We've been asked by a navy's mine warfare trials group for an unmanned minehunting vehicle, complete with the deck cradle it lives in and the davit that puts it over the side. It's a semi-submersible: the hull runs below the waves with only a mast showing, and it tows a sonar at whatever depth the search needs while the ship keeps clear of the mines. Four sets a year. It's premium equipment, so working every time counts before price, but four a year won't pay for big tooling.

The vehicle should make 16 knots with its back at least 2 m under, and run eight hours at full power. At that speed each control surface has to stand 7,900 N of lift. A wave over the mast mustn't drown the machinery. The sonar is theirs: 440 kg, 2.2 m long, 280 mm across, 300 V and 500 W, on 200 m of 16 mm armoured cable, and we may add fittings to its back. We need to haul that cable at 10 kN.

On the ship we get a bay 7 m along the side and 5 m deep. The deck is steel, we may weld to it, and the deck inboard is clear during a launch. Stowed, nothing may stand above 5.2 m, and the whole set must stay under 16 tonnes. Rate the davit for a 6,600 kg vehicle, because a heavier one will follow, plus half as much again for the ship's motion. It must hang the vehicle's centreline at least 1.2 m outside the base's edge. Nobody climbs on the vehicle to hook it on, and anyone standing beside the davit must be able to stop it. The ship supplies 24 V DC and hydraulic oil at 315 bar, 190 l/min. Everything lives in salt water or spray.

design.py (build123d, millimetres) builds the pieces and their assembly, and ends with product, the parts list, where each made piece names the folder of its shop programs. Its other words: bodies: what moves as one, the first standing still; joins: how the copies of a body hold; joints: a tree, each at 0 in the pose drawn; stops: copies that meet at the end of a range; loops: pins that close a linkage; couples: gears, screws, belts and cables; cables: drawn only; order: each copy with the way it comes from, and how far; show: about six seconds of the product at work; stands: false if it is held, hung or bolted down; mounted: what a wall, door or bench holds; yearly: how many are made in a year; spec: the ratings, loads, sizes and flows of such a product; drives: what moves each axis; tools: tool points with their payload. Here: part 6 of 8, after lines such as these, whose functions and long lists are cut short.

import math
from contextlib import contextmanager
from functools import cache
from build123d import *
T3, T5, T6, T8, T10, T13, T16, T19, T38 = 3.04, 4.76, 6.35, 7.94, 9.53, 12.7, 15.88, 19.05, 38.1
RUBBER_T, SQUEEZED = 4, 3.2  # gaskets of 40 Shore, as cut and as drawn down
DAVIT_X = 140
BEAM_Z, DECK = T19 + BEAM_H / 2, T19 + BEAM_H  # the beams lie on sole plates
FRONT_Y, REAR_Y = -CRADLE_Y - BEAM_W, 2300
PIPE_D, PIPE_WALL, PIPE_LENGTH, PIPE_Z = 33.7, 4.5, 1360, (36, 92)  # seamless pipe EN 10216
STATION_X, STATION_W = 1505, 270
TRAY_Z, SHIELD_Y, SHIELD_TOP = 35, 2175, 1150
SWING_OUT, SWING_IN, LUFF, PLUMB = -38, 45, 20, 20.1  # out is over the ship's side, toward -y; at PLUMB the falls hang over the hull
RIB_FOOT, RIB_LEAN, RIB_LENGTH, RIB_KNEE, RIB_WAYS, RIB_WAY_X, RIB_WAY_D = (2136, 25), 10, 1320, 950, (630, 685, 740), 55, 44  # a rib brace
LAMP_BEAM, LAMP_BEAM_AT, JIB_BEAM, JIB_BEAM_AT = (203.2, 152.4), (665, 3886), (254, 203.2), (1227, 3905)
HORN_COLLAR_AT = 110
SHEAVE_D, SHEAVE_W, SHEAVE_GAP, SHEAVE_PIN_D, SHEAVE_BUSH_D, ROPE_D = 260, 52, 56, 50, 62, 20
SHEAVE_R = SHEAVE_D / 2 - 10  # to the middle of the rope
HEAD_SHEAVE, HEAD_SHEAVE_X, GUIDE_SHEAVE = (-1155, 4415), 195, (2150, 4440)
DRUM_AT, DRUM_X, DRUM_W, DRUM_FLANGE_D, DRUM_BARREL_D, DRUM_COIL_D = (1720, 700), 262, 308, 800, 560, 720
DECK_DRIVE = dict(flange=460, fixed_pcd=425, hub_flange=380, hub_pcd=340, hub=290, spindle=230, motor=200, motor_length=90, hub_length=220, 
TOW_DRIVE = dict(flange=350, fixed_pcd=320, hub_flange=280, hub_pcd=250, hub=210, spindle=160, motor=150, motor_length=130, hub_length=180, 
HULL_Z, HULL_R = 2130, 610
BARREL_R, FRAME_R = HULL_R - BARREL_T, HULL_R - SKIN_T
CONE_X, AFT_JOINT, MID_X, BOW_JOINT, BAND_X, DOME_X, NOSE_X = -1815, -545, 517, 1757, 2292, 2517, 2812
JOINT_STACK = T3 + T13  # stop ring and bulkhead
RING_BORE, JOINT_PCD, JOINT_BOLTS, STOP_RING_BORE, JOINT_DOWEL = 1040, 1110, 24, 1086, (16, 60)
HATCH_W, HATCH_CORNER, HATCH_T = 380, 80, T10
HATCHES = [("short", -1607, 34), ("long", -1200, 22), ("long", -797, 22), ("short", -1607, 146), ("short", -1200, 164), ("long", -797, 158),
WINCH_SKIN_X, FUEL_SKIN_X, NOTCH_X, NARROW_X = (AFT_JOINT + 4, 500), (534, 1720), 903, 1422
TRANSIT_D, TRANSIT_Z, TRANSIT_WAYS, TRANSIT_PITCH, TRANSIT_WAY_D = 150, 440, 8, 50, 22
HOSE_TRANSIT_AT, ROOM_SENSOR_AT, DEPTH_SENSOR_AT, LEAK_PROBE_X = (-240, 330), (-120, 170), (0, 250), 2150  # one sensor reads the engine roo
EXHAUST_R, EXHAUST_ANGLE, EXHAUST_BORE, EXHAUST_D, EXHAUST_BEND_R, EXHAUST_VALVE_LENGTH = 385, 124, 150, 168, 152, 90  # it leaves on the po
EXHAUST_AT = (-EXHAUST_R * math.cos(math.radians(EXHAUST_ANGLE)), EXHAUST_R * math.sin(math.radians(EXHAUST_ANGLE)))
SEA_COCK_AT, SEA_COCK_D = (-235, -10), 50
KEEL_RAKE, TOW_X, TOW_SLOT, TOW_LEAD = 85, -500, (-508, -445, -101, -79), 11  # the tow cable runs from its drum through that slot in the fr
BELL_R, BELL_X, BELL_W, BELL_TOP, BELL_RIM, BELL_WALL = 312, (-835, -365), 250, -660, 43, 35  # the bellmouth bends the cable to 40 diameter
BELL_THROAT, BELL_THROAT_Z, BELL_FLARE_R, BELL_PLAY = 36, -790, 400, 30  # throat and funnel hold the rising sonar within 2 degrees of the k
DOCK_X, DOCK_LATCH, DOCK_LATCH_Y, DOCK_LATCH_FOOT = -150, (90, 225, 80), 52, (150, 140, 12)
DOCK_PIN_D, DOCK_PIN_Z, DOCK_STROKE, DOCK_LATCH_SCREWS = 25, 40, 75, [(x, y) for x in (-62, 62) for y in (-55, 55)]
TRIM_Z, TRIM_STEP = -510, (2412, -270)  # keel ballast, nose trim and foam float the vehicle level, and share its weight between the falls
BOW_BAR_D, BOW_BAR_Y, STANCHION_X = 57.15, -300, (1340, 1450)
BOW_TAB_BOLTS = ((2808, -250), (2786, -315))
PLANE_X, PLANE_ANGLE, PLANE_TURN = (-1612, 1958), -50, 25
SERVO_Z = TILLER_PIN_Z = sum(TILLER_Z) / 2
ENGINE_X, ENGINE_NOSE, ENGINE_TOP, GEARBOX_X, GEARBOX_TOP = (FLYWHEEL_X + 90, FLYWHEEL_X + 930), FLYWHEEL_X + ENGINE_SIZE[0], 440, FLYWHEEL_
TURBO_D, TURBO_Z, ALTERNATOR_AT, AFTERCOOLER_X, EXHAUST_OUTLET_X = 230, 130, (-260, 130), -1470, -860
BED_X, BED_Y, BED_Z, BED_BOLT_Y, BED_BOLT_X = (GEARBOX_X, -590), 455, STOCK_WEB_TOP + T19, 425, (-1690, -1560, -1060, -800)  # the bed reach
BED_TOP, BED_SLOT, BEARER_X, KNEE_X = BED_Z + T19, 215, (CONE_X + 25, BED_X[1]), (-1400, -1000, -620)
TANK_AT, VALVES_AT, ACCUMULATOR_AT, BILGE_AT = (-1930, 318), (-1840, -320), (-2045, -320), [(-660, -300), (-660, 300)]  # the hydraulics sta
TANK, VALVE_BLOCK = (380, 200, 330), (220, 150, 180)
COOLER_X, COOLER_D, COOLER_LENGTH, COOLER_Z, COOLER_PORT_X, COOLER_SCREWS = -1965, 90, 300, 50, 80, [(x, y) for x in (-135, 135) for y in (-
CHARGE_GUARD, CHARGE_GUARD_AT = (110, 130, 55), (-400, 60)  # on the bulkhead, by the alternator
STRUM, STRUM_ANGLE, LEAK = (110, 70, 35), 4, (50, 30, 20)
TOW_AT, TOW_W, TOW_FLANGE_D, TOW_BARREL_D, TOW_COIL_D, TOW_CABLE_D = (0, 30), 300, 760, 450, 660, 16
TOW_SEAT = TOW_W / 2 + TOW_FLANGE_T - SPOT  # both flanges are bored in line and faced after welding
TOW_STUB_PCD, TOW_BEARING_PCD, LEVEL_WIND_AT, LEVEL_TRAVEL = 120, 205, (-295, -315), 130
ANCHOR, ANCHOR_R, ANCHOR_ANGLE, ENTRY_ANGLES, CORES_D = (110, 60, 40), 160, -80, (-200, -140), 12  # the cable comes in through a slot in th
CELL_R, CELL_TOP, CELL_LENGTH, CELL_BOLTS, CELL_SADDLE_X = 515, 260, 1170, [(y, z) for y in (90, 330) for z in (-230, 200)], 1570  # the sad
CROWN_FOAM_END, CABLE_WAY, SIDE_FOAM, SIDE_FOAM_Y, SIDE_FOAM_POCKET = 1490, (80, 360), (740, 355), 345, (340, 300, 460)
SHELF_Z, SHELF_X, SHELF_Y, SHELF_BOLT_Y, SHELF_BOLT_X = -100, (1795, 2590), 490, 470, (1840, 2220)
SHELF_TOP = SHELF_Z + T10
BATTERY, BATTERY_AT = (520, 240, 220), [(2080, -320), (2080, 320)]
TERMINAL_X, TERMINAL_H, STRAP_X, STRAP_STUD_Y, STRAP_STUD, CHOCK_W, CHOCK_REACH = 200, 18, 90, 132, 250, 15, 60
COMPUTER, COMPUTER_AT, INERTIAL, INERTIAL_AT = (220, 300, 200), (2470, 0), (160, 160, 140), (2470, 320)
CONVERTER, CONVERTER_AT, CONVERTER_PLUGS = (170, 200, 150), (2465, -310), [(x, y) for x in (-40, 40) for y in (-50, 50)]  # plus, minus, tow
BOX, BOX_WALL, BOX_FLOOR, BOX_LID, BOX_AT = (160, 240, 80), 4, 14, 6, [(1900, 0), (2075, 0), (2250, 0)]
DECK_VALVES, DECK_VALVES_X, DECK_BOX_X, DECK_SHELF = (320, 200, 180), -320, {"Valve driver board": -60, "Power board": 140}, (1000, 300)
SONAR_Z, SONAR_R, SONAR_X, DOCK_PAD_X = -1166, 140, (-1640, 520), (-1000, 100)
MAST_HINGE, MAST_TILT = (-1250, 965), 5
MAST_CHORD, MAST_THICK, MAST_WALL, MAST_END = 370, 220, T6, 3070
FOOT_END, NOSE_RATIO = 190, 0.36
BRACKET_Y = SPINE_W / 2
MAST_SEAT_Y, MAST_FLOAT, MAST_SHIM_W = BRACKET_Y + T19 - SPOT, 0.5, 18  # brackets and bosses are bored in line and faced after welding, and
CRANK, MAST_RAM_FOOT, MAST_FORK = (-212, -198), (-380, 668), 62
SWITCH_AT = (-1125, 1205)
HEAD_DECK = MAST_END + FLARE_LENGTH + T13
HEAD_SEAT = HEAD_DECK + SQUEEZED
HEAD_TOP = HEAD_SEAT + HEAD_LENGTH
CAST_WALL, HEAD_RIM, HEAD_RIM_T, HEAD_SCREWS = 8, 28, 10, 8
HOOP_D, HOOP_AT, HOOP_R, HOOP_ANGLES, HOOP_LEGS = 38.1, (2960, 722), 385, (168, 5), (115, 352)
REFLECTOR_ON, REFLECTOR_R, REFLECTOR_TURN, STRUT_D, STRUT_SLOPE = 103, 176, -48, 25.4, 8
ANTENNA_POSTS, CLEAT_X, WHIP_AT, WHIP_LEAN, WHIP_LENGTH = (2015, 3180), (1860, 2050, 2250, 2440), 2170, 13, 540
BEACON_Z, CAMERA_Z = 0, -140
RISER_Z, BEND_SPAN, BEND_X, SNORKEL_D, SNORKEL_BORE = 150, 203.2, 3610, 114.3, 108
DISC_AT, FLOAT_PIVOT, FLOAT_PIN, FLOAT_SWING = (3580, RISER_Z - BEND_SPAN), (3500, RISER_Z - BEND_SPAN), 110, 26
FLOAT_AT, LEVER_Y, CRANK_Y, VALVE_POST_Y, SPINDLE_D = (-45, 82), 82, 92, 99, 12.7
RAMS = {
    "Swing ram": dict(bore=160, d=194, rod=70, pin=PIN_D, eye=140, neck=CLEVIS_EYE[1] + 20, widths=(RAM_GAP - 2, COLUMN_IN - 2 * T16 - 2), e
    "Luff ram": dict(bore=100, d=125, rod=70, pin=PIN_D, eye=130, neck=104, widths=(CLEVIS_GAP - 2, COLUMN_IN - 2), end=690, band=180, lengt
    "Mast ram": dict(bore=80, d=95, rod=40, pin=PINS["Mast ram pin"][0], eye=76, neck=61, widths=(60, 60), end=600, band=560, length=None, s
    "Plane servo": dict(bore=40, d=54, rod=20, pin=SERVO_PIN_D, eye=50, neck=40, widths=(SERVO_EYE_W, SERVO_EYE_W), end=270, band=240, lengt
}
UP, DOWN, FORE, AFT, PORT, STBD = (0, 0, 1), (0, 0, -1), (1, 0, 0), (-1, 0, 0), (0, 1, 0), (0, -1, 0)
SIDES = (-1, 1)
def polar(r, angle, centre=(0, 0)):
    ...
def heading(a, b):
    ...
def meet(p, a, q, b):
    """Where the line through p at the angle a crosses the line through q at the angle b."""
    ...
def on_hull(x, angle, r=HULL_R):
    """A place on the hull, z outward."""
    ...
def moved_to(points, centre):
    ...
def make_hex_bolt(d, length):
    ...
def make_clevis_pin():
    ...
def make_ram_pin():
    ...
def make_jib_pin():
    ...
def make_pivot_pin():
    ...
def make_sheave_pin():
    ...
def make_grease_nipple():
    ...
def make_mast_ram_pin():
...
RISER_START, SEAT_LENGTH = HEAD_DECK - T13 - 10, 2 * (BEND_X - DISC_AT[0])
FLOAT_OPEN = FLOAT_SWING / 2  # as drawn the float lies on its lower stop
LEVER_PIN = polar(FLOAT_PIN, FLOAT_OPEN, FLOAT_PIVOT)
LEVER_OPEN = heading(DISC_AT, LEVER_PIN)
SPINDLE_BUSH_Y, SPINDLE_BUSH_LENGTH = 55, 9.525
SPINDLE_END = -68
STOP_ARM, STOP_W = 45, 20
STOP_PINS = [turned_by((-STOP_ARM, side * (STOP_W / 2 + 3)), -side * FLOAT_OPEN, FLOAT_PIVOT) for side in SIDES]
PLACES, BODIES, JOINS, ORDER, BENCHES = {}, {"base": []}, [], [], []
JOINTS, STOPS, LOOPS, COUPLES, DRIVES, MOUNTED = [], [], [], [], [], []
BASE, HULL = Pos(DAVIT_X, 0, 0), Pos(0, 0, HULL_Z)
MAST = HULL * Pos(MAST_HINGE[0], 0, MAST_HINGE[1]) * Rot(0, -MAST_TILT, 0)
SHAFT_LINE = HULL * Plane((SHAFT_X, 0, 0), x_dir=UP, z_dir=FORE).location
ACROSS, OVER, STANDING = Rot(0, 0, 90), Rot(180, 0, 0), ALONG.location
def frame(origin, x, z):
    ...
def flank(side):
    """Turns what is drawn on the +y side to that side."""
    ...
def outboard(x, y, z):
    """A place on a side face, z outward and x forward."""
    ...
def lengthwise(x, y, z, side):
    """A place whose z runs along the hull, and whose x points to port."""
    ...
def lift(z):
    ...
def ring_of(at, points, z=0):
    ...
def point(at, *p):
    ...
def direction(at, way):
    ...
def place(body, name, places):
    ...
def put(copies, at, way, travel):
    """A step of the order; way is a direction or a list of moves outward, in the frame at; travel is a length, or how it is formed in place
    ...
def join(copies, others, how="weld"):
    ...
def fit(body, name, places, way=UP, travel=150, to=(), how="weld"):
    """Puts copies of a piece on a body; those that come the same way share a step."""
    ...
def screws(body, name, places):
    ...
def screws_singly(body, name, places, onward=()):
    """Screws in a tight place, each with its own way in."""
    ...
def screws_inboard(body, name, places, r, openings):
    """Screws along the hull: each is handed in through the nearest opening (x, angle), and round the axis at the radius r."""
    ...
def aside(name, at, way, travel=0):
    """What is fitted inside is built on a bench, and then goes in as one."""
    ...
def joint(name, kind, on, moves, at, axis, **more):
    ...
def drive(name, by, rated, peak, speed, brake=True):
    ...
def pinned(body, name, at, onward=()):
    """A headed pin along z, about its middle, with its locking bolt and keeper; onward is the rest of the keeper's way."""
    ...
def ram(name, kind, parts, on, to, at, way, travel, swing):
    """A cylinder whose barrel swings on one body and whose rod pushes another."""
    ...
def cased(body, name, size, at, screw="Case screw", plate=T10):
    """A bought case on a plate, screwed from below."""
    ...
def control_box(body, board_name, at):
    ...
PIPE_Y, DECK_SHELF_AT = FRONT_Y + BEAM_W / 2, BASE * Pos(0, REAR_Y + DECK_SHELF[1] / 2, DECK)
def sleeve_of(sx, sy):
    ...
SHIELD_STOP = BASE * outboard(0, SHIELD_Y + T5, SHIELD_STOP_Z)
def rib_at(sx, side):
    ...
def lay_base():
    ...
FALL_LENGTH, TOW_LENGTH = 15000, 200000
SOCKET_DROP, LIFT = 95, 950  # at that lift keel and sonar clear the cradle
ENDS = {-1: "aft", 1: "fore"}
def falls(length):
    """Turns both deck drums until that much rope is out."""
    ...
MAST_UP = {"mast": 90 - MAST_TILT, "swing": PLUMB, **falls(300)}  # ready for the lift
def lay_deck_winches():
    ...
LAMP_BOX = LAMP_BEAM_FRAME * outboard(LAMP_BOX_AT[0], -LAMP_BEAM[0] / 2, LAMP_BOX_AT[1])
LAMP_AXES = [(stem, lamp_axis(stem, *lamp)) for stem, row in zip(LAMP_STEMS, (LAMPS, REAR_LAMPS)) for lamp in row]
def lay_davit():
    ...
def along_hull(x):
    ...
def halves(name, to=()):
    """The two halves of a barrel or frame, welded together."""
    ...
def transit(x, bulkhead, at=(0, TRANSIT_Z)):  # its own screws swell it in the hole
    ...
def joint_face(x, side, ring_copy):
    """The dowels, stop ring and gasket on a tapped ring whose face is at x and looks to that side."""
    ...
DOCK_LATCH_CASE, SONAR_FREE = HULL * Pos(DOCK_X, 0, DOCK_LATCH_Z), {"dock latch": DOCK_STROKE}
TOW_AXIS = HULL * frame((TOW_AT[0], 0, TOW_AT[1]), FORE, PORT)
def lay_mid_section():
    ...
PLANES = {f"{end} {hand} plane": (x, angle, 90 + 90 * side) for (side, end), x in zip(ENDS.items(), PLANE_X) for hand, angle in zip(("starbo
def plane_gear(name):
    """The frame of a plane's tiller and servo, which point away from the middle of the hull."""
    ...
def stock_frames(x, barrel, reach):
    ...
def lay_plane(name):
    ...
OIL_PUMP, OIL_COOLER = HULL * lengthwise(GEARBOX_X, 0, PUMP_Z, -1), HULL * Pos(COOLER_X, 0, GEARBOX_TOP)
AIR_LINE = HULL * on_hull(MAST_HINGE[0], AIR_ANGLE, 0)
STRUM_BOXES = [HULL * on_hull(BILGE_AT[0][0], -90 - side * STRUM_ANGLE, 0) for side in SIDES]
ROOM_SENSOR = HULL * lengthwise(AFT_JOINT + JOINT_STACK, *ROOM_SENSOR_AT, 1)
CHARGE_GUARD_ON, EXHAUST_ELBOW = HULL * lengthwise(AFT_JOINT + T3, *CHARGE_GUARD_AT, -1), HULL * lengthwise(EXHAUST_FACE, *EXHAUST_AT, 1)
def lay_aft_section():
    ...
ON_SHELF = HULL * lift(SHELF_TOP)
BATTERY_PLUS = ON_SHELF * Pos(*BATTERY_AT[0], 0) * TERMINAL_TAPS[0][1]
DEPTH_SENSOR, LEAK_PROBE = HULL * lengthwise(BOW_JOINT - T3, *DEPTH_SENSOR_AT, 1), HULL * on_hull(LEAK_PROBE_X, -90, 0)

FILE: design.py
def lay_bow_section():
    barrel = halves("bow barrel")
    backing = fit("hull", "Ring frame", along_hull(BAND_X - T19 / 2), FORE, 50, to=barrel)
    stock_frames(PLANE_X[1], barrel, -350)
    band = fit("hull", "Nose band", HULL, FORE, 50, to=backing)
    dome = fit("hull", "Nose dome", HULL, FORE, 50, to=band)
    fit("hull", "Nose cleat", HULL, to=band)
    fit("hull", "Tow eye", HULL * OVER, FORE, to=dome)
    fit("hull", "Bow bar lug", HULL * Pos(0, BOW_LUG_Y, 0), FORE, to=dome)
    for side, half in zip(SIDES, barrel):
        fit("hull", "Shelf bearer", HULL * lift(SHELF_Z) * (lift(-T19) * OVER if side < 0 else Pos()), AFT, 550, to=[half])
    joint_ring = fit("hull", "Tapped ring", along_hull(BOW_JOINT), AFT, 50, to=barrel)
    fit("hull", "Leak probe", LEAK_PROBE, DOWN, 550, to=barrel[1:], how="glue")
    fit("hull", "Trim ballast", HULL, UP, "poured", to=band + backing, how="glue")
    window_at = HULL * lengthwise(NOSE_X - T8, 0, 0, 1)
    fit("hull", "Sonar gasket", window_at, DOWN, 1100)
    fit("hull", "Obstacle sonar", window_at * lift(-SQUEEZED), DOWN, 1100)
    screws("hull", "Hatch screw", ring_of(window_at, SONAR_SCREWS, T8))
    for name in list(PLANES)[2:]:
        lay_plane(name)
    with aside("electronics", HULL, AFT, 900):
        shelf = fit("hull", "Electronics shelf", HULL * lift(SHELF_Z))
        fit("hull", "Battery chock", [at * flank(side) for at in ring_of(ON_SHELF, BATTERY_AT) for side in SIDES], to=shelf)
        fit("hull", "Battery", ring_of(ON_SHELF, BATTERY_AT), UP, 300)
        screws("hull", "Strap stud", ring_of(HULL, STRAP_STUDS, SHELF_Z + STRAP_STUD))
        fit("hull", "Battery strap", ring_of(ON_SHELF, STRAPS, BATTERY[2]))
        fit("hull", "Strap nut", ring_of(ON_SHELF, STRAP_STUDS, BATTERY[2] + T13))
        fit("hull", "Battery fuse", BATTERY_PLUS)
        screws("hull", "Case screw", BATTERY_PLUS * lift(FUSE_BAR_T))
        for name, (size, at) in zip(("Computer", "Inertial unit", "Sonar converter"), SHELF_CASES):
            cased("hull", name, size, ON_SHELF * Pos(*at, 0))
        for name, at in zip(("Valve driver board", "Power board", "Valve driver board"), BOX_AT):
            control_box("hull", name, ON_SHELF * Pos(*at, 0))
    screws("hull", "Small keeper bolt", ring_of(ON_SHELF, SHELF_BOLTS))
    joint_face(BOW_JOINT, -1, joint_ring)
    with aside("bow bulkhead", HULL, AFT, 100):
        bulkhead = fit("hull", "Bow bulkhead", along_hull(BOW_JOINT - JOINT_STACK))
        fit("hull", "Pressure sensor", DEPTH_SENSOR, UP, 20)
    transit(BOW_JOINT - JOINT_STACK + T13 / 2, bulkhead)


# ---------------------------------------------------------------- mast
def in_plane(at, angle=0, y=0):
    """A place in the mast's side view, turned from its x toward its z."""
    return MAST * Pos(at[0], y, at[1]) * Rot(0, -angle, 0)

def lay_snorkel_valve(deck):
    riser = fit("mast", "Snorkel riser", in_plane((RISER_START, RISER_Z)), FORE, to=deck)
    bend = fit("mast", "Return bend", in_plane((BEND_X, RISER_Z - BEND_SPAN / 2)), FORE, to=riser)
    seat_at = in_plane(DISC_AT) * Rot(0, 90, 0)
    seat = fit("mast", "Valve seat", seat_at, STBD, to=bend)
    post = fit("mast", "Valve post", MAST * Pos(0, VALVE_POST_Y, 0), PORT, to=deck)
    fit("mast", "Spindle bush", [in_plane(DISC_AT) * outboard(0, side * SPINDLE_BUSH_Y, 0) for side in SIDES], UP, 15, to=seat, how="press")
    disc_at = in_plane(DISC_AT, 2 * LEVER_OPEN) * Rot(0, 90, 0)
    fit("valve disc", "Valve disc", disc_at, tuple(direction(Rot(0, 2 * LEVER_OPEN, 0), DOWN)), 100)
    with aside("valve spindle", MAST, PORT, 170):
        spindle = fit("valve disc", "Valve spindle", in_plane(DISC_AT, 0, SPINDLE_END) * ACROSS)
        fit("valve disc", "Slotted lever", in_plane(DISC_AT, LEVER_OPEN, LEVER_Y), PORT, 20, to=spindle)
    screws_singly("valve disc", "Disc screw", [disc_at * lift(SPINDLE_D / 2 + 6)], [direction(Rot(0, 2 * LEVER_OPEN, 0), (0, 0, -60))])
    crank_at = in_plane(FLOAT_PIVOT, FLOAT_OPEN, CRANK_Y)
    with aside("bell crank", MAST, DOWN, 300):
        crank = fit("float", "Bell crank", crank_at)
        fit("float", "Wave flap", crank_at * Pos(-STOP_ARM - 50, 0, 0), AFT, to=crank)
    fit("mast", "Crank screw", in_plane(FLOAT_PIVOT) * frame((0, VALVE_POST_Y, 0), FORE, STBD), UP, 25)
    fit("mast", "Stop pin", [in_plane(at) * outboard(0, VALVE_POST_Y + T13, 0) * OVER for at in STOP_PINS], DOWN, 30, to=post, how="press")
    fit("float", "Lever pin", crank_at * outboard(FLOAT_PIN, T6, 0) * OVER, DOWN, 20, to=crank, how="press")
    float_at = crank_at * frame((FLOAT_AT[0], 0, FLOAT_AT[1]), FORE, PORT)
    fit("float", "Float", float_at, DOWN, 250)
    screws("float", "Panel screw", float_at * lift(T6))
    joint("float", "hinge", "mast", "float", crank_at, PORT, range=[0, FLOAT_SWING], holds_by="load", after=MAST_UP)
    joint("valve disc", "hinge", "mast", "valve disc", in_plane(DISC_AT), PORT, range=[0, 90])
    LOOPS.append({"between": ["valve disc", "float"], "type": "slot", "at": point(in_plane(LEVER_PIN, 0, LEVER_Y + T6 / 2)), "axis": list(PORT), "along": direction(in_plane(DISC_AT, LEVER_OPEN), FORE)})
    STOPS.extend({"joint": "float", "at": angle, "between": [crank[0], f"Stop pin-{k}"]} for angle, k in ((0, 1), (FLOAT_SWING, 2)))


def lay_mast():
    shell_plate = fit("mast", "Foot shell", MAST)
    bosses = []
    for side, name in zip(SIDES, ("Foot boss", "Air boss")):
        plate = fit("mast", "Foot side", MAST * Pos(0, side * (FOOT_IN + T10 / 2), 0), (0, side, 0), to=shell_plate)
        bosses.append(fit("mast", name, MAST * outboard(0, side * FOOT_BOSS_Y, 0), to=plate))
    fit("mast", "Crank lug", [MAST * Pos(0, side * (MAST_FORK + T19) / 2, 0) for side in SIDES], (-1, 0, -1), to=shell_plate)
    foot = fit("mast", "Foot plate", MAST * Pos(FOOT_END, 0, 0), FORE, to=shell_plate)
    tube = fit("mast", "Mast tube", MAST, FORE, to=foot)
    flare = fit("mast", "Mast flare", MAST * Pos(MAST_END, 0, 0), FORE, to=tube)
    deck = fit("mast", "Head deck", MAST, FORE, to=flare)
    post = fit("mast", "Stay post", in_plane((ANTENNA_POSTS[1], 0)), to=flare)
    lug = fit("mast", "Stay lug", MAST, to=shell_plate)
    blade = fit("mast", "Stay blade", MAST, to=post)
    stay = fit("mast", "Stay", MAST, STBD, to=lug + blade)
    fit("mast", "Stay boss", [MAST * outboard(STAY_BOSS[0], side * T19 / 2, STAY_BOSS[1]) for side in SIDES], to=blade)
    hoop_foot = fit("mast", "Hoop foot", MAST, to=stay)
    hoop = fit("mast", "Hoop", MAST, STBD, to=hoop_foot + blade)
    strut = fit("mast", "Reflector strut", in_plane(STRUT_START, STRUT_SLOPE), STBD, to=hoop_foot)
    reflector = in_plane(REFLECTOR_AT, REFLECTOR_TURN)
    plate = fit("mast", "Reflector disc", reflector, STBD, to=hoop + strut)
    for side in SIDES:
        fit("mast", "Reflector half", reflector * flank(side), PORT, to=plate)
        fit("mast", "Reflector quarter", [reflector * flank(side) * Rot(0, 90 * u, 0) for u in SIDES], PORT, to=plate)
    pad = fit("mast", "Whip pad", MAST * outboard(WHIP_AT, -MAST_THICK / 2, 0), to=tube)
    whip_at = in_plane((WHIP_AT, 0), 90 - WHIP_LEAN, -(MAST_THICK + HOOP_D) / 2 - T6) * Pos(-MAST_CHORD / 2, 0, 0)
    whip = fit("mast", "Whip guard", whip_at * Pos(WHIP_LENGTH / 2, 0, 0), STBD, to=pad)
    fit("mast", "Whip foot", whip_at * frame((STRUT_D, 0, HOOP_D / 2), UP, AFT), STBD, to=whip)
    fit("mast", "Mast cleat", [MAST * outboard(x, -MAST_THICK / 2, 0) for x in CLEAT_X], to=tube)
    lay_snorkel_valve(deck)
    for side, name, boss in zip(SIDES, ("Mast bush", "Air bush"), bosses):
        fit("mast", name, MAST * outboard(0, side * FOOT_BOSS_Y, 0), to=boss, how="press")
    fit("mast", "Gland", [MAST * Pos(*FOOT_GLAND, MAST_CHORD / 2), MAST * lengthwise(HEAD_DECK, *DECK_GLAND, 1)], UP, 20)
    fit("mast", "Radio antenna", in_plane((ANTENNA_POSTS[0], MAST_CHORD / 2)))
    fit("mast", "Head gasket", MAST * Pos(HEAD_DECK, 0, 0), FORE, 480)
    fit("mast", "Mast head", MAST * Pos(HEAD_SEAT, 0, 0), FORE, 480)
    screws("mast", "Head screw", ring_of(MAST * lengthwise(HEAD_SEAT + HEAD_RIM_T, 0, 0, 1), HEAD_SCREW_AT))
    for name, z in (("Beacon", BEACON_Z), ("Camera", CAMERA_Z)):
        fit("mast", name, MAST * lengthwise(HEAD_TOP, 0, z, 1))


def lay_mast_hinge():
    on_bracket = lambda at, side, y=MAST_SEAT_Y: HULL * outboard(at[0], side * y, at[1])
    switch = on_bracket(SWITCH_AT, -1, BRACKET_Y + T19)

    def sealed(name, seal_name, at):
        with aside(name.lower(), at, UP, 100):
            fit("hull", name, at)
            fit("hull", seal_name, at * lift(sum(SEAL_GROOVE) / 2), DOWN, 60)

    for side, name in zip(SIDES, ("Mast shim", "Air shim")):
        fit("hull", name, on_bracket(MAST_HINGE, side, BRACKET_Y), FORE, 300)
    sealed("Trunnion", "Trunnion seal", on_bracket(MAST_HINGE, -1))
    screws("hull", "Valve flange bolt", ring_of(on_bracket(MAST_HINGE, -1), TRUNNION_BOLTS, 10))
    fit("hull", "Mast switch", switch)
    screws("hull", "Hatch screw", ring_of(switch, SWITCH_SCREWS, 8))
    swivel = on_bracket(MAST_HINGE, 1)
    sealed("Air trunnion", "Swivel seal", swivel)
    fit("hull", "Air elbow gasket", swivel * lift(12))
    with aside("air hose", AIR_LINE, UP, 100):
        hose = fit("hull", "Air hose", AIR_LINE * lift(SLEEVE_R[0]) * STANDING, to=["Air spigot-1"], how="press")
        for r, way in ((SLEEVE_R[0] + 12, AFT), (SLEEVE_R[1] - 12 - CLIP_W, FORE)):
            fit("hull", "Hose clip", AIR_LINE * lift(r) * STANDING, way, 40, to=hose, how="clamp")
    with aside("air elbow", AIR_LINE, UP, 100):
        flange = fit("hull", "Air elbow flange", swivel * lift(12 + SQUEEZED))
        arm = fit("hull", "Air elbow arm", HULL * frame((MAST_HINGE[0], AIR_FLANGE_Y + T13, MAST_HINGE[1]), PORT, UP), FORE, to=flange)
        join(fit("hull", "Air elbow leg", AIR_LINE * lift(AIR_CORNER) * frame((0, 0, 0), DOWN, PORT), FORE, to=arm), hose, "press")
    screws_singly("hull", "Flange bolt", ring_of(swivel, AIR_BOLTS, 12 + SQUEEZED + T13))


def lay_vehicle():
    lay_mid_section()
    with aside("aft section", HULL, AFT, 300):
        lay_aft_section()
    screws_inboard("hull", "Joint bolt", ring_of(HULL * lengthwise(AFT_JOINT + JOINT_STACK + T19, 0, 0, 1), JOINT_HOLES), JOINT_PCD / 2, both_flanks([(AFT_JOINT + 200, a) for a in (20, -20)]))
    for (u, v), at in zip(ELBOW_SCREWS, ring_of(EXHAUST_ELBOW, ELBOW_SCREWS, 10)):  # round the elbow, and out at a winch panel
        screws_singly("hull", "Valve flange bolt", [at], [(u, 0, 0), (0, -v - 100, 0), (math.copysign(800, u), 0, 0)])
    with aside("bow section", HULL, FORE, 300):
        lay_bow_section()
    screws_inboard("hull", "Joint bolt", ring_of(HULL * lengthwise(BOW_JOINT - JOINT_STACK - T19, 0, 0, -1), JOINT_HOLES), JOINT_PCD / 2, both_flanks([(BOW_JOINT - 160, a) for a in (20, -20)]))
    ram_at = HULL * Pos(MAST_RAM_FOOT[0], 0, MAST_RAM_FOOT[1]) * Rot(0, -heading(MAST_RAM_FOOT, CRANK_PIN), 0)
    pair = ram("mast ram", "Mast ram", "Mast ram", "hull", "mast", ram_at, DOWN, 200, [-8, 8])
    pinned("hull", "Mast ram pin", HULL * frame((MAST_RAM_FOOT[0], 0, MAST_RAM_FOOT[1]), FORE, PORT))
    with aside("mast", HULL, UP, 700):
        lay_mast()
    pinned("mast", "Mast ram pin", HULL * frame((CRANK_PIN[0], 0, CRANK_PIN[1]), FORE, PORT))
    lay_mast_hinge()
    joint("mast", "hinge", "hull", "mast", MAST, STBD, range=[0, 90 - MAST_TILT], after={"swing": SWING_IN, **falls(900)})
    drive("mast", pair, 15000, 18000, 2)
    with aside("bow bar", HULL, FORE, 300):
        bar = fit("hull", "Bow bar", HULL * Pos(0, BOW_BAR_Y, 0))
        fit("hull", "Bow bar tab", HULL * Pos(0, BOW_BAR_Y, 0), DOWN, to=bar)
    screws("hull", "Fixing bolt", [HULL * outboard(x, BOW_BAR_Y - T13 / 2, z) for x, z in BOW_TAB_BOLTS])
    for kind, x, angle in HATCHES:
        for name in (f"{kind.title()} hatch gasket", f"{kind.title()} hatch"):
            fit("hull", name, HULL * on_hull(x, angle, 0), UP, 40)
    screws("hull", "Hatch screw", [HULL * on_hull(x + u, angle + a, HULL_R + SQUEEZED + HATCH_T) for kind, x, angle in HATCHES for u, a in hatch_screws(kind)])
    for hand, at in (("starboard", HULL), ("port", along_hull(sum(WINCH_SKIN_X)) * flank(-1))):
        with aside(f"{hand} winch panel", at, STBD, 300):
            fit("hull", "Side foam", at, UP, "poured", to=fit("hull", "Winch panel", at), how="glue")
    for names, (x0, x1, a0, a1) in PANELS.items():
        for side, name in zip(SIDES, names):
            turned = Pos(x0 + x1, 0, 0) * flank(-1) if side > 0 and names[0] == names[1] else Pos()
            out = (0, *polar(1, 90 + (90 - (a0 + a1) / 2) * (1 if side < 0 or names[0] == names[1] else -1)))
            fit("hull", name, HULL * turned, out, 30)
    screws("hull", "Panel screw", [HULL * on_hull(*at) for row in PANEL_ROWS.values() for at in both_flanks(row)])
    put(place("sonar", "Towed sonar", [HULL * lift(SONAR_Z)]), HULL, DOWN, 280)
    BENCHES[-1][-1]["aside"] = {"Dock latch pin-1": [0, DOCK_STROKE, 0]}
    joint("tow", "cord", "hull", "sonar", HULL * Pos(TOW_X, 0, BELL_THROAT_Z), DOWN, range=[0, TOW_LENGTH], after=SONAR_FREE)


PANELS = {("Starboard fuel panel", "Port fuel panel"): FUEL_PANEL, ("Starboard filler panel", "Port filler panel"): NOTCH_PANEL,
          ("Upper panel", "Upper panel"): UPPER_PANEL, ("Starboard lower panel", "Port lower panel"): LOWER_PANEL}
SCREWS = {  # one name for each size, wherever it is used
    "Large keeper bolt": "ISO4017 M20x45", "Small keeper bolt": "ISO4017 M12x25", "Side deck bolt": "ISO4017 M16x150", "Holding-down bolt": "ISO4017 M16x35",
    "Floodlight nut": "ISO4032 M16", "Hoist drive bolt": "ISO4017 M16x45", "Hatch screw": "ISO7380 M8x22", "Joint bolt": "ISO4017 M12x50",
    "Valve flange bolt": "ISO4017 M10x25", "Panel screw": "ISO7380 M8x16", "Fixing bolt": "ISO4017 M12x30", "Anode bolt": "ISO4017 M10x60",
    "Keel bolt": "ISO4017 M20x55", "Ballast stud": "ROD M20x350", "Ballast nut": "ISO4032 M20", "Servo plate screw": "ISO4762 M10x45",
    "Bush screw": "ISO4026 M16x40", "Bearing cover screw": "ISO4762 M8x35", "Flange bolt": "ISO4017 M12x40", "Bell housing bolt": "ISO4017 M10x30",
    "Bed case screw": "ISO4762 M8x30", "Winch base bolt": "ISO4017 M10x40", "Case screw": "ISO4762 M8x20", "Strap stud": "ROD M8x250",
    "Strap nut": "ISO4032 M8", "Lid screw": "ISO4762 M4x16", "Board screw": "ISO4762 M3x8", "Head screw": "ISO7380 M8x25",
    "Disc screw": "ISO4026 M6x6",
}

lay_base()
lay_deck_winches()
with aside("vehicle", HULL, UP, 900):
    lay_vehicle()
lay_davit()
# Its weight keeps the vehicle in its saddles. For a launch the sockets drop through the funnels, their toggles turn across under the lifting lugs, and it hangs free on the two falls
joint("lift", "slide", "base", "hull", HULL, UP, range=[0, LIFT], lifts_off=True, after=MAST_UP)


# Supply rails
#   Deck 24 V 25 A, from the ship: a power board fuses the 7 floodlights (1.7 A each, on its 10 A and 5 A rails) and the valve driver board (15 A), which works 8 coils of 1.2 A,
#     two each for swing, luff and the drums. Each of the five stop buttons opens the relay's loop: the valves close, and springs set both brakes, which only the motors' own pressure lets off.
#     Each ram's transducer and each drum's encoder runs back along a hose, and on to the ship's control stand with the supply lead. The sockets' toggles have their own batteries, and are worked by radio.
#   Deck oil 315 bar 190 l/min, from the ship's pump unit, which couples to the forward ends of the two pipes along the front of the base; luff and drums are limited to 250 bar.
#     Each drum has two hoses of 19 mm bore (80 l/min, 4.7 m/s) and a drain, and each ram two of 12 mm bore.
#   Vehicle 24 V 100 A, from the alternator, into two batteries in series, whose gas is piped to the engine's intake.
#     On deck 30 A come from the service socket through the charge guard: its 40 A fuse lies at the tap, its diode leaves the socket's pins dead, and the isolator switch drops its contactor.
#     Their plus terminal has a 300 A fuse for the engine, a 40 A fuse for the sonar's converter and a 30 A fuse for the power board, which fuses five rails:
#     computer and radios 7 A, obstacle sonar 3 A, inertial unit with depth sensor and leak probe 1 A, mast (camera, beacon, antennas, end switch) 3 A, and the two valve driver boards 15 A.
#     The first driver board works the four plane valves, the second the valves of mast, tow winch, level wind and dock latch. Their harness ends in the valve block's junction box, and also carries the engine's bus.
#     The engine's own controller works the starter, the fuel stop, the gearbox's shift solenoids, the sea cock and the exhaust valve, reads the speed pick-up, and idles the engine when the room's suction passes 10 kPa.
#     The bilge pumps run from the junction box by the switches in their strum boxes, and the computer works the fuel cells' metering valves.
#     When the computer's watchdog, the remote stop or the isolator switch drops the power board's relay, the fuel is cut, both hull valves close and the tow brake sets.
#   Sonar 300 V 2 A, from its converter (28 A at 24 V), which the computer enables; it is fed through the slip ring, the hollow stub and the anchor in the drum, and 200 m of tow cable lose 6 V.
#   Vehicle oil 200 bar, from the pump on the gearbox's live take-off and the accumulator, and back through the cooler; on deck, from the ship through two service couplings. The tow winch has two hoses of 12 mm bore (35 l/min, 5 m/s) and a drain.
#     A plane's servo takes 4 l/min through a twin line of 20 mm, with its transducer's lead.
#   Sea water comes through the sea cock, or on deck through the third coupling, to the engine's pump, cools the oil, flushes the stern bush, and joins the exhaust after the crest of its riser.
#     The exhaust is 150 wide throughout: at running depth 29 kPa of sea and 2 of friction stand against the 35 that the engine is rated for.
#     The bilge pumps empty into the winch bay.
CABLES = []
HOSE, ROPE = "#4d545c rubber", "#59636e paint"


def route(d, finish, *legs):
    """A cable through corners, each leg (body, frame, points); it rounds every corner at four diameters."""
    corners = [(body, Vector(point(at, *p))) for body, at, points in legs for p in points]
    through = []
    for k, ((body, a), (next_body, b)) in enumerate(zip(corners, corners[1:])):
        way = (b - a).normalized()
        back = min(4 * d, 0.49 * (b - a).length)
        for owner, spot in ((body, a + way * back * (k > 0)), (next_body, b - way * back * (k < len(corners) - 2))):
            through.append([owner, [round(v, 1) for v in spot], [round(v, 4) + 0.0 for v in way]])
    CABLES.append({"d": d, "finish": finish, "through": through})


def reverse(leg):
    return *leg[:2], leg[2][::-1]


def over(body, at, centre, r, *angles):
    """Points of a rope that runs round a sheave or drum in the xy plane of a frame, from the first angle to the last."""
    sense = math.copysign(1, angles[-1] - angles[0] or 1)
    return [[body, point(at, *polar(r, angle, centre), 0), direction(at, (*polar(sense, angle + 90), 0))] for angle in angles]


def lay_ropes():
    for side, end in ENDS.items():
        section = lambda x: BASE * lengthwise(side * x, 0, 0, 1)
        rise, run = heading(DRUM_AT, GUIDE_SHEAVE) - 85, heading(HEAD_SHEAVE, GUIDE_SHEAVE) + 90
        CABLES.append({"d": ROPE_D, "finish": ROPE, "through": [
            *over("base", section(DRUM_X), DRUM_AT, (DRUM_COIL_D + ROPE_D) / 2, rise), *over("tower", section(DRUM_X), GUIDE_SHEAVE, SHEAVE_R, rise, 45, run),
            *over("jib", section(HEAD_SHEAVE_X), HEAD_SHEAVE, SHEAVE_R, run, 135, 180), [f"{end} socket", point(PLACES["Fall socket"][side > 0]), list(DOWN)]]})
    sheath, middle, lead, coil_r = "#30343a plastic", HULL * Plane.XZ.location, 180 - TOW_LEAD, (TOW_COIL_D + TOW_CABLE_D) / 2
    guided = meet(polar(coil_r, lead, TOW_AT), lead + 90, LEVEL_WIND_AT, 0)
    CABLES.append({"d": TOW_CABLE_D, "finish": sheath, "through": [
        *over("hull", middle, TOW_AT, coil_r, lead), ["level wind", point(middle, *guided, 0), direction(middle, (*polar(1, lead + 90), 0))],
        *over("hull", middle, LEAD_AT, BELL_R + TOW_CABLE_D / 2, lead, 180), ["sonar", point(HULL, TOW_X, 0, SONAR_Z + SONAR_R + 40), list(DOWN)]]})
    in_drum, anchor = TOW_AXIS * lift(ENTRY_Z), TOW_AXIS * lift(ENTRY_Z) * ANCHOR_AT
    CABLES.append({"d": TOW_CABLE_D, "finish": sheath, "through": [
        *over("tow drum", in_drum, (0, 0), TOW_BARREL_D / 2 - TOW_CABLE_D / 2, ENTRY_ANGLES[0] + 10), *[["tow drum", point(anchor, side * ANCHOR[0] / 2, 0, 0), direction(anchor, FORE)] for side in SIDES]]})
    route(CORES_D, "black rubber", ("tow drum", anchor, [(ANCHOR[0] / 2, 0, 0), (115, 0, 0), (130, 110, -70), (0, ANCHOR_R, -90)]), ("tow drum", TOW_AXIS, [(0, 0, TOW_SEAT + STUB_LENGTH + 40)]))


def lay_deck_services():
    valves = DECK_SHELF_AT * Pos(DECK_VALVES_X, 0, T10 + DECK_VALVES[2] + 20)
    driver, power = [DECK_SHELF_AT * Pos(x, 0, T10 + BOX[2] + BOX_LID) for x in DECK_BOX_X.values()]
    outlet = lambda k, rise: ("base", valves, [(*DECK_PORTS[k], 0), (*DECK_PORTS[k], rise)])
    behind, beyond = REAR_Y + 60, REAR_Y + 420
    for k, z in enumerate(PIPE_Z):  # pressure and return pass under the aft drum's drive
        x, low = -465 - 55 * k, 250
        route(40, HOSE, outlet(5 * k, 260 + 50 * k), ("base", BASE, [(-760 - 60 * k, behind + 130 + 60 * k, 615 + 50 * k), (-760 - 60 * k, behind + 130 + 60 * k, low), (x, behind - 70, low), (x, 900, low), (x - 50, 620, 330), (-480 - 60 * k, 0, 320),
                                                                (-590 - 45 * k, -700, 200 + 45 * k), (-715, -1130, DECK + z), (-765, PIPE_Y, DECK + z), (-PIPE_LENGTH / 2, PIPE_Y, DECK + z)]))
    for n, (side, end) in enumerate(ENDS.items()):
        ways = [point(BASE.inverse() * rib_at(side, -side), RIB_WAY_X, 0, z) for z in RIB_WAYS]
        for k, (x, y, z) in enumerate(ways):  # feed, drain with the encoder's lead, return
            start = outlet(1 + 2 * n + k // 2, 430 + 50 * k) if k != 1 else ("base", valves, [(side * DECK_VALVES[0] / 2, 80, -60), (side * (DECK_VALVES[0] / 2 + 45), 80, -60), (side * (DECK_VALVES[0] / 2 + 45), 80, 480)])
            motor = DRUM_AT[0] + math.sqrt((DECK_DRIVE["motor"] / 2) ** 2 - (z - DRUM_AT[1]) ** 2)
            route(14 if k == 1 else 30, HOSE, start, ("base", BASE, [(x, behind + 60, 785 + 50 * k), (x, y + 150, z), (x, motor, z)]))
        for k in range(2):
            x, low, seat = side * (460 + 30 * k), 185, 1900 - 60 * k
            route(20, HOSE, outlet(6 + 2 * n + k, 130 + 60 * n + 25 * k), ("base", BASE, [(side * 560, beyond - 30 * k, 485 + 60 * n + 25 * k), (side * 620, beyond - 30 * k, low), (side * 620, behind - 30 * k, low), (x, behind - 110, low), (x, 1000, low), (side * (690 - 30 * k), 700, 420),
                                                                                    (side * (690 - 30 * k), 600 - 60 * k, 780)]), (f"{end} swing ram barrel", PLACES["Swing ram barrel"][n], [(seat, 0, 300), (seat, 0, RAMS["Swing ram"]["d"] / 2)]))
            x, seat = side * (600 + 28 * k), 450 - 60 * k
            route(20, HOSE, outlet(10 + 2 * n + k, 620 + 25 * k), ("base", BASE, [(x, behind + 70, 1000 + 25 * k), (x, 2200, 1330)]), ("tower", BASE, [(x, 1560, 1420), (x, 1350, 1700), (side * (692 + 28 * k), 1300, 2100), (side * (692 + 28 * k), 1150, 3000)]),
                  (f"{end} luff ram barrel", PLACES["Luff ram barrel"][n], [(seat, 0, 240), (seat, 0, RAMS["Luff ram"]["d"] / 2)]))
    socket = lambda box, k, rise: ("base", box, [(*BOX_PLUGS[k], 0), (*BOX_PLUGS[k], rise)])
    route(14, "black rubber", socket(power, 2, 110), ("base", DECK_SHELF_AT, [(140, 230, 200), (140, 230, 8 - DECK)]))
    route(12, "black rubber", socket(power, 1, 110), reverse(socket(driver, 1, 110)))
    route(14, "black rubber", socket(driver, 2, 170), ("base", valves, [(*DECK_PORTS[14], 55), (*DECK_PORTS[14], 0)]))
    shield_stop = ("base", SHIELD_STOP, [(0, 0, -100), (0, 0, -50)])
    route(8, "black rubber", socket(power, 2, 70), ("base", BASE, [(200, behind - 110, 330), (200, SHIELD_Y + 25, 420), (170, SHIELD_Y + 25, 900), (170, SHIELD_Y - 70, 1000)]), shield_stop)
    for sx in SIDES:  # the loop runs out and back in each lead, so that all five buttons lie in series
        in_leg = lambda sy, *points: ("base", BASE * Pos(sx * STATION_X, 0, 0) * flank(sy), [*points, (100, 690, 560), (100, 740, 720)])
        leg_stop = lambda sy: ("base", sleeve_of(sx, sy) * LEG_STOP, [(0, 0, -70), (0, 0, -50)])
        low = DECK + 12
        route(8, "black rubber", socket(power, 2, 60), ("base", BASE, [(140, beyond, 300), (sx * 1160, beyond, low), (sx * 1160, 1330, low), (sx * 1300, 850, low)]), in_leg(1, (100, 800, low + 20)), leg_stop(1))
        route(8, "black rubber", reverse(leg_stop(1)), reverse(in_leg(1, (100, 600, 300))), in_leg(-1, (100, 600, 300)), leg_stop(-1))
    route(14, "black rubber", socket(power, 0, 220), ("base", BASE, [(450, behind, 1300)]), ("tower", BASE, [(450, 2060, 1700), (450, 2060, 3700)]), ("jib", BASE, [(450, 1750, 3960), (450, 1400, 4060), (450, 1050, 4050), (480, 850, 3740), (480, 480, 3740)]),
          ("jib", LAMP_BOX, [(100, -25, 80), (70, -25, 40)]))
    beam_top = LAMP_BEAM_AT[1] + LAMP_BEAM[1] / 2
    for k, (_, at) in enumerate(LAMP_AXES):
        x, z = point(at, -HORN_COLLAR_AT - 60, 0, 0)[0] - DAVIT_X, beam_top + 6 + 8 * (k % 2)
        route(7, "black rubber", ("jib", LAMP_BOX, [(10 * k - 62, 40, 35), (10 * k - 62, 125, 35)]), ("jib", BASE, [(LAMP_BOX_AT[0] + 10 * k - 62, LAMP_BEAM_AT[0], z), (x, LAMP_BEAM_AT[0], z)]),
              ("jib", at, [(-HORN_COLLAR_AT - 60, 0, -130), (-HORN_COLLAR_AT - 60, 0, 0), (-HORN_COLLAR_AT - 22, 0, 0)]))

def lay_vehicle_services():
    plug = lambda k, n, rise: ("hull", ON_SHELF * Pos(*BOX_AT[k], BOX[2] + BOX_LID), [(*BOX_PLUGS[n], 0), (*BOX_PLUGS[n], rise)])
    in_hull = lambda *points: ("hull", HULL, list(points))
    stub = lambda at, z, rise: in_hull((*at, z), (*at, z + rise))
    way = lambda k, *xs: in_hull(*[(x, TRANSIT_WAYS_AT[k][0], TRANSIT_Z + TRANSIT_WAYS_AT[k][1]) for x in xs])
    hose_way = lambda k, *xs: in_hull(*[(x, *moved_to(TRANSIT_WAYS_AT, HOSE_TRANSIT_AT)[k]) for x in xs])
    valve = lambda k, rise: stub(moved_to(VALVE_PORTS, VALVES_AT)[k], BED_TOP + VALVE_BLOCK[2] + 20, rise)
    computer = lambda y, rise: stub((COMPUTER_AT[0], y), SHELF_TOP + COMPUTER[2] + 18, rise)
    terminal = lambda k, x, rise: stub((BATTERY_AT[k][0] + x, BATTERY_AT[k][1]), SHELF_TOP + BATTERY[2] + TERMINAL_H, rise)
    fuse = lambda k, rise: ("hull", BATTERY_PLUS, [(0, FUSE_Y[k], FUSE_H), (0, FUSE_Y[k], FUSE_H + rise)])
    converter = lambda k, rise: stub(moved_to(CONVERTER_PLUGS, CONVERTER_AT)[k], SHELF_TOP + CONVERTER[2] + 18, rise)
    cooler = lambda side, rise: stub((COOLER_X + side * COOLER_PORT_X, 0), GEARBOX_TOP + COOLER_Z + COOLER_D / 2 + 15, rise)
    cooler_end = lambda side, reach: ("hull", OIL_COOLER, [(side * (COOLER_LENGTH / 2 + u), 0, COOLER_Z) for u in (0, reach)])
    tank_top = lambda side, rise: stub((TANK_AT[0] + side * 120, TANK_AT[1] - 40), BED_TOP + TANK[2] + 25, rise)
    sea_water = lambda y, z, reach: in_hull((AFTERCOOLER_X, y, z), (AFTERCOOLER_X - reach, y, z))
    guard = lambda u, v, reach: ("hull", CHARGE_GUARD_ON, [(u, v, CHARGE_GUARD[2]), (u, v, CHARGE_GUARD[2] + reach)])
    alternator = lambda dy, dz: in_hull(*[(x, ALTERNATOR_AT[0] + dy, ALTERNATOR_AT[1] + dz) for x in (ENGINE_NOSE - 20, ENGINE_NOSE + 25)])
    servo = lambda name, rise: (f"{name} servo barrel", plane_gear(name) * Pos(*SERVO_FOOT, SERVO_Z), [(150, 0, -rise), (150, 0, -RAMS["Plane servo"]["d"] / 2)])
    aft, bow, names, over_trim = AFT_JOINT - 110, BOW_JOINT + 110, list(PLANES), TRIM_STEP[1] + 55
    harness, leads, pump, tank, store, shore = 17, 16, 15, 14, 13, (0, 6)  # the valve block's ports that serve no section
    route(10, "red rubber", fuse(1, 45), reverse(plug(1, 0, 240)))
    route(10, "black rubber", terminal(1, TERMINAL_X, 90), reverse(plug(1, 2, 240)))
    route(20, "black rubber", terminal(0, -TERMINAL_X, 130), reverse(terminal(1, -TERMINAL_X, 130)))
    route(20, "red rubber", alternator(30, 20), in_hull((-620, -150, 230), (aft - 50, -110, 400)), way(5, aft, bow), in_hull((1990, -200, 400)), reverse(fuse(0, 170)))
    route(20, "black rubber", in_hull((ENGINE_X[1], -70, 380), (aft - 50, -70, 380)), way(6, aft, bow), in_hull((1990, 120, 430)), reverse(terminal(1, TERMINAL_X, 240)))
    route(12, "black rubber", plug(1, 1, 290), reverse(computer(0, 150)))
    route(12, "black rubber", plug(0, 1, 100), reverse(plug(1, 1, 100)))
    route(12, "black rubber", plug(2, 1, 100), reverse(plug(1, 1, 100)))
    route(12, "black rubber", plug(0, 0, 170), reverse(plug(2, 0, 170)))
    route(10, "black rubber", plug(2, 2, 210), reverse(computer(50, 70)))
    route(10, "black rubber", computer(100, 60), reverse(stub(INERTIAL_AT, SHELF_TOP + INERTIAL[2] + 18, 120)))
    route(10, "black rubber", computer(-100, 60), in_hull((2595, -100, 188), (2595, -60, 40), (NOSE_X - T8 - SQUEEZED - 170, -60, 40)))
    route(20, "black rubber", plug(0, 2, 300), in_hull((1960, 60, 400)), way(1, bow, aft), in_hull((-740, 20, 490), (-900, -170, 460), (-1600, -170, 440)), reverse(valve(harness, 150)))
    route(12, "black rubber", valve(leads, 80), in_hull((-1650, -260, 60), (-1500, -230, 40), (-1500, -190, 40)))
    route(10, "black rubber", in_hull((ENGINE_X[0], -70, 280), (-1720, -70, 280), (-1820, -185, 150), (-1830, -185, 90), (-1830, -140, 90)))  # shift solenoids and speed pick-up
    route(8, "black rubber", in_hull((ENGINE_X[1], 60, 340), (-660, 60, 340), (-580, 95, EXHAUST_AT[1]), (-580, EXHAUST_AT[0] - EXHAUST_D / 2, EXHAUST_AT[1])))
    route(8, "black rubber", in_hull((ENGINE_X[1] + 50, -140, 55), (-585, -140, 55), (-585, SEA_COCK_AT[0], 55), (-585, SEA_COCK_AT[0], SEA_COCK_AT[1] + SEA_COCK_D / 2)))
    route(8, "black rubber", ("hull", ROOM_SENSOR, [(0, 0, 70), (0, 0, 110)]), hose_way(8, -420, aft), in_hull((aft - 35, -80, 330), (ENGINE_X[1], -80, 330)))
    route(8, "black rubber", ("hull", DEPTH_SENSOR, [(0, 0, 70), (0, 0, 130)]), in_hull((2300, 240, 300), (INERTIAL_AT[0], 300, 220)), reverse(stub(INERTIAL_AT, SHELF_TOP + INERTIAL[2] + 18, 70)))
    route(6, "black rubber", ("hull", LEAK_PROBE, [(0, 0, BARREL_R - LEAK[2]), (0, 0, 480)]), in_hull((2150, 80, -400), (2300, 120, over_trim), (2460, 120, over_trim), (2500, 500, -130), (2500, 500, 130)), reverse(stub(INERTIAL_AT, SHELF_TOP + INERTIAL[2] + 18, 60)))
    vent = lambda k: in_hull((BATTERY_AT[k][0] - 130, BATTERY_AT[k][1], SHELF_TOP + BATTERY[2]), (BATTERY_AT[k][0] - 130, BATTERY_AT[k][1], 330))
    route(10, "#d9d6c8 plastic", vent(0), reverse(vent(1)))
    route(10, "#d9d6c8 plastic", vent(1), in_hull((1940, 0, TRANSIT_Z)), way(0, bow, aft), in_hull((-800, 0, 480), (-1000, 0, 480), (-1000, 0, 420)))  # the batteries' gas
    service = lambda k: ("hull", HULL * on_hull(*SERVICE_AT[k], 0), [(0, 0, HULL_R - 10), (0, 0, 520)])
    for k, n in enumerate(shore):
        route(16, HOSE, service(k), in_hull((-1715 + 40 * k, 490, 200), (-1715 + 40 * k, 300, 390), (-1715 + 40 * k, -150, 390)), reverse(valve(n, 190 + 20 * k)))
    route(16, HOSE, service(2), in_hull((-1640, 490, 200), (-1640, 300, 370), (-1640, -150, 370)), reverse(sea_water(-340, 190, 130)))
    route(14, "black rubber", service(3), in_hull((-1510, 490, 220), (-1510, 150, 490), (-1500, -200, 490), (-1300, -400, 330), (-800, -420, 280)), reverse(guard(-20, -35, 90)))  # charge
    route(20, "red rubber", guard(-20, 35, 60), in_hull((-640, -370, 90)), reverse(alternator(-30, -20)))  # from the guard's fuse, as thick as the battery's cable
    for k in (3, 4):  # data, and the relay's loop
        route(8, "black rubber", service(k), in_hull((-1470, 490, 200), (-1615, 280, 400), (-1615, -200, 400)), reverse(valve(leads, 170)))
    for k, (x, y), strum in zip((3, 2), BILGE_AT, STRUM_BOXES):
        route(20, HOSE, ("hull", strum, [(0, 0, BARREL_R - STRUM[2]), (0, 0, 470)]), in_hull((x, y, -440), (x, y, BED_Z - 230)))
        route(6, "black rubber", ("hull", strum, [(40, 0, BARREL_R - STRUM[2]), (40, 0, 480)]), in_hull((x + 40, y / 2, BED_Z - 130), (x + 32, y - math.copysign(32, y), BED_Z - 130)))
        route(20, HOSE, in_hull((x + 45, y, BED_Z - 160), (-568, y * 0.8, BED_Z - 160), (-568, y / 4, -200), (-575, y / 4, 280), (aft - 30, y / 3, 350), (aft - 50, y / 4, 490)), way(k, aft + 20, -470))
        route(8, "black rubber", valve(leads, 50), in_hull((-1650, -450, 60), (-700, -470, -60), (-572, -430, -70), (-572, y - 20, -80), (-572, y, BED_Z - 100), (x + 45, y, BED_Z - 100)))
    route(16, "black rubber", computer(-50, 330), way(3, bow, 430), in_hull((360, 100, 510), (MAST_CABLE_WAY[0] + 70, 100, 510)), ("hull", HULL * on_hull(*MAST_CABLE_WAY, 0), [(0, 0, 525), (0, 0, 640)]))
    route(12, "black rubber", ("hull", HULL * on_hull(*MAST_CABLE_WAY, 0), [(0, 0, 640), (0, 0, 680)]), in_hull((-300, 125, 680), (-500, 125, 680), (-600, 125, 670), (-850, 125, 660), (-930, 75, 680), (-990, 75, 760), (-960, 140, 880), (-960, 140, 1100)),
          ("mast", MAST, [(220, 135, 300), (*FOOT_GLAND, 290), (*FOOT_GLAND, 60), (FOOT_END + 100, 0, 0), (HEAD_DECK - 250, 0, 0), (HEAD_DECK - 100, *DECK_GLAND), (HEAD_DECK + 70, *DECK_GLAND), (HEAD_DECK + 140, -100, -40), (3720, -100, -100), (HEAD_TOP - 60, -40, CAMERA_Z), (HEAD_TOP - 10, 0, CAMERA_Z)]))
    route(8, "black rubber", ("mast", MAST, [(3720, -100, -100), (HEAD_TOP - 25, -90, -20), (HEAD_TOP - 14, -8, BEACON_Z)]))
    route(8, "black rubber", ("mast", MAST, [(ANTENNA_POSTS[0] - 150, 0, 0), (ANTENNA_POSTS[0], 0, 60), (ANTENNA_POSTS[0], 0, MAST_CHORD / 2 - 10)]))
    route(8, "black rubber", in_hull((SWITCH_AT[0], -155, SWITCH_AT[1] - SWITCH_D / 2), (-1090, -155, 1100), (-1070, -155, 800), (-960, -75, 750), (-900, -75, 622), (-880, 75, 622), (-850, 125, 660)))
    route(10, "red rubber", fuse(2, 70), reverse(converter(0, 170)))
    route(10, "black rubber", terminal(1, TERMINAL_X, 150), reverse(converter(1, 210)))
    route(8, "black rubber", computer(-100, 90), reverse(converter(3, 140)))  # fibres and enable
    route(14, "black rubber", converter(2, 230), in_hull((2100, -20, 430)), way(2, bow, 430), in_hull((330, 230, 380), (100, 325, 300), (TOW_AT[0], 325, 170), (TOW_AT[0], 400, 160), (TOW_AT[0], 400, TOW_AT[1] + 48)))
    route(32, HOSE, tank_top(-1, 110), in_hull((-2210, 250, 330), (-2210, 200, PUMP_Z), (-2210, 52, PUMP_Z)))
    route(20, HOSE, in_hull((-2210, -52, PUMP_Z), (-2210, -200, PUMP_Z), (-2060, -200, 320)), reverse(valve(pump, 200)))
    route(25, HOSE, valve(tank, 380), reverse(cooler(-1, 140)))  # all returning oil passes the cooler
    route(25, HOSE, cooler(1, 130), reverse(tank_top(1, 190)))
    route(25, HOSE, sea_water(-200, 190, 130), in_hull((-1680, -120, GEARBOX_TOP + COOLER_Z)), reverse(cooler_end(1, 110)))
    route(25, HOSE, cooler_end(-1, 130), in_hull((-2180, 170, 420), (-1700, 250, 330), (-1400, 400, 270), (-1000, 380, 300), (-900, EXHAUST_AT[0] + 80, EXHAUST_AT[1])))
    route(16, HOSE, valve(store, 230), reverse(stub(ACCUMULATOR_AT, BED_TOP + 330, 100)))
    for k, name in enumerate(names[:2]):
        x = -1862 - 50 * k  # down between the gearbox and the bed
        route(20, HOSE, valve(12 - 5 * k, 110), in_hull((x, -180, 200), (x, -180, -175 - 60 * k)), servo(name, 70 + 40 * k))
    for k, name in enumerate(names[2:]):
        y = 160 * (2 * k - 1)
        route(20, HOSE, valve(1 + k, 200 + 30 * k), in_hull((-1600, -140, 370 + 25 * k), (aft - 45, -140, 370 + 25 * k), (aft - 45, -30, 380 + 25 * k)), way(7 + k, aft, bow), in_hull((bow, y, 180), (BOW_JOINT + 22, y, 30), (BOW_JOINT + 22, y, -220), (2100, y, -220)), servo(name, 110))
    forward = lambda k, n, rise: (valve(k, rise), hose_way(n, -1600, -440))
    motor = lambda k: polar(TOW_DRIVE["motor"] / 2, 120 - 30 * k, TOW_AT)
    for k, (d, start) in enumerate(((21, forward(3, 4, 230)), (21, forward(4, 3, 210)), (14, forward(tank, 2, 250)))):  # feed, return, drain with the encoder's lead
        route(d, HOSE, *start, in_hull((-200 + 50 * k, -322, 300), (motor(k)[0], -322, 160), (motor(k)[0], -400, 160), (motor(k)[0], -400, motor(k)[1])))
    for k, (d, finish, start) in enumerate(((12, HOSE, forward(8, 6, 170)), (12, HOSE, forward(9, 7, 150)), (8, "black rubber", forward(leads, 5, 190)))):  # the level wind's own valve, and its transducer
        x, y = LEVEL_WIND_AT[0] - 18 + 18 * k, -225
        route(d, finish, *start, in_hull((x, y, 200), (x, y, LEVEL_WIND_AT[1] + 40)))
    route(14, HOSE, *forward(5, 0, 190), in_hull((-420, -190, 150), (-470, -150, -400), (-470, -95, -520), (-470, -95, -632), (-470, -152, -632), (-470, -152, -740), (-300, -152, -720)), ("hull", DOCK_LATCH_CASE, [(0, 120, 170), (0, 120, DOCK_LATCH[2])]))  # with the end switches' lead
    for k, at in enumerate(SPINE_GLANDS):
        route(12, HOSE, valve(10 + k, 170 + 30 * k), in_hull((-1600, -130 - 20 * k, 480), (-900, -110 - 20 * k, 510), (at[0] - 60, 40, 525)), ("hull", HULL * on_hull(*at, 0), [(0, 0, 540), (0, 0, 690)]), ("mast ram barrel", PLACES["Mast ram barrel"][0], [(150 + 300 * k, 90, 0), (150 + 300 * k, RAMS["Mast ram"]["d"] / 2, 0)]))
    outlet = lambda side: stub((CROWN_FOAM_END + 110, side * 230), CELL_TOP, 70)
    route(16, HOSE, outlet(1), reverse(outlet(-1)))
    route(16, HOSE, outlet(-1), in_hull((CROWN_FOAM_END + 110, -110, 475)), way(4, CROWN_FOAM_END + 30, aft), in_hull((aft - 20, 0, 330), (ENGINE_X[1], 0, 330)))  # fuel and its return
    for side in SIDES:  # the metering valves and level senders
        route(8, "black rubber", computer(50, 270), way(4, bow, BOW_JOINT - 60), reverse(stub((CROWN_FOAM_END + 160, side * 120), CELL_TOP, 90)))
    bulkhead = AFT_JOINT + JOINT_STACK
    route(SEA_COCK_D, "black rubber", in_hull((bulkhead - 70, *SEA_COCK_AT), (ENGINE_X[1] + 60, *SEA_COCK_AT)))
    route(14, HOSE, sea_water(-260, 200, 100), in_hull((-1750, -170, 290), (-2300, -130, 290)), ("hull", SHAFT_LINE * STERN_HOLES[1], [(0, 0, 110), (0, 0, 35)]))
    route(EXHAUST_D, "black rubber", in_hull((EXHAUST_OUTLET_X, *EXHAUST_AT), (bulkhead - 110, *EXHAUST_AT)))
    route(10, HOSE, in_hull((-585, EXHAUST_AT[0], EXHAUST_AT[1] - EXHAUST_D / 2), (-575, 200, 100), (-575, 200, -420)))  # the exhaust valve drains the hose when it shuts


lay_ropes()
lay_deck_services()
lay_vehicle_services()

# ================================================================ assembly
if __name__ == "__main__":
    assembly = Compound(children=[
        *[at * make_clevis_pin() for at in PLACES["Clevis pin"]],  # Clevis pin
        *[at * make_ram_pin() for at in PLACES["Ram pin"]],  # Ram pin
        *[at * make_jib_pin() for at in PLACES["Jib pin"]],  # Jib pin
        *[at * make_pivot_pin() for at in PLACES["Pivot pin"]],  # Pivot pin
        *[at * make_sheave_pin() for at in PLACES["Sheave pin"]],  # Sheave pin
        *[at * make_mast_ram_pin() for at in PLACES["Mast ram pin"]],  # Mast ram pin
        *[at * make_large_keeper() for at in PLACES["Large keeper"]],  # Large keeper
        *[at * make_keeper() for at in PLACES["Keeper"]],  # Keeper
        *[at * make_small_keeper() for at in PLACES["Small keeper"]],  # Small keeper
        *[at * make_hex_bolt(20, 45) for at in PLACES["Large keeper bolt"]],  # Large keeper bolt
        *[at * make_hex_bolt(12, 25) for at in PLACES["Small keeper bolt"]],  # Small keeper bolt
        *[at * make_pivot_bush() for at in PLACES["Pivot bush"]],  # Pivot bush
        *[at * make_sheave_bush() for at in PLACES["Sheave bush"]],  # Sheave bush
        *[at * make_pivot_boss() for at in PLACES["Pivot boss"]],  # Pivot boss
        *[at * make_jib_boss() for at in PLACES["Jib boss"]],  # Jib boss
        *[at * make_hinge_shim() for at in PLACES["Hinge shim"]],  # Hinge shim
        *[at * make_sheave() for at in PLACES["Sheave"]],  # Sheave
        *[at * make_grease_nipple() for at in PLACES["Grease nipple"]],  # Grease nipple
        *[at * make_swing_ram_barrel() for at in PLACES["Swing ram barrel"]],  # Swing ram barrel
        *[at * make_swing_ram_rod() for at in PLACES["Swing ram rod"]],  # Swing ram rod
        *[at * make_luff_ram_barrel() for at in PLACES["Luff ram barrel"]],  # Luff ram barrel
        *[at * make_luff_ram_rod() for at in PLACES["Luff ram rod"]],  # Luff ram rod
        *[at * make_side_sole() for at in PLACES["Side sole"]],  # Side sole
        *[at * make_end_sole() for at in PLACES["End sole"]],  # End sole
        *[at * make_deck_flange() for at in PLACES["Deck flange"]],  # Deck flange
        *[at * make_side_beam() for at in PLACES["Side beam"]],  # Side beam
        *[at * make_end_beam() for at in PLACES["End beam"]],  # End beam
        *[at * make_skid_beam() for at in PLACES["Skid beam"]],  # Skid beam
        *[at * make_skid_sole() for at in PLACES["Skid sole"]],  # Skid sole
        *[at * make_skid_rib() for at in PLACES["Skid rib"]],  # Skid rib
        *[at * make_bolt_sleeve() for at in PLACES["Bolt sleeve"]],  # Bolt sleeve
        *[at * make_sill() for at in PLACES["Sill"]],  # Sill
        *[at * make_skid_tie() for at in PLACES["Skid tie"]],  # Skid tie
        *[at * make_torsion_box() for at in PLACES["Torsion box"]],  # Torsion box
        *[at * make_side_tray() for at in PLACES["Side tray"]],  # Side tray
        *[at * make_drip_tray() for at in PLACES["Drip tray"]],  # Drip tray
        *[at * make_beam_cap() for at in PLACES["Beam cap"]],  # Beam cap
        *[at * make_sill_rib() for at in PLACES["Sill rib"]],  # Sill rib
        *[at * make_sill_gusset() for at in PLACES["Sill gusset"]],  # Sill gusset
        *[at * make_hex_bolt(16, 150) for at in PLACES["Side deck bolt"]],  # Side deck bolt
        *[at * make_hex_bolt(16, 35) for at in PLACES["Holding-down bolt"]],  # Holding-down bolt
        *[at * make_ram_clevis() for at in PLACES["Ram clevis"]],  # Ram clevis
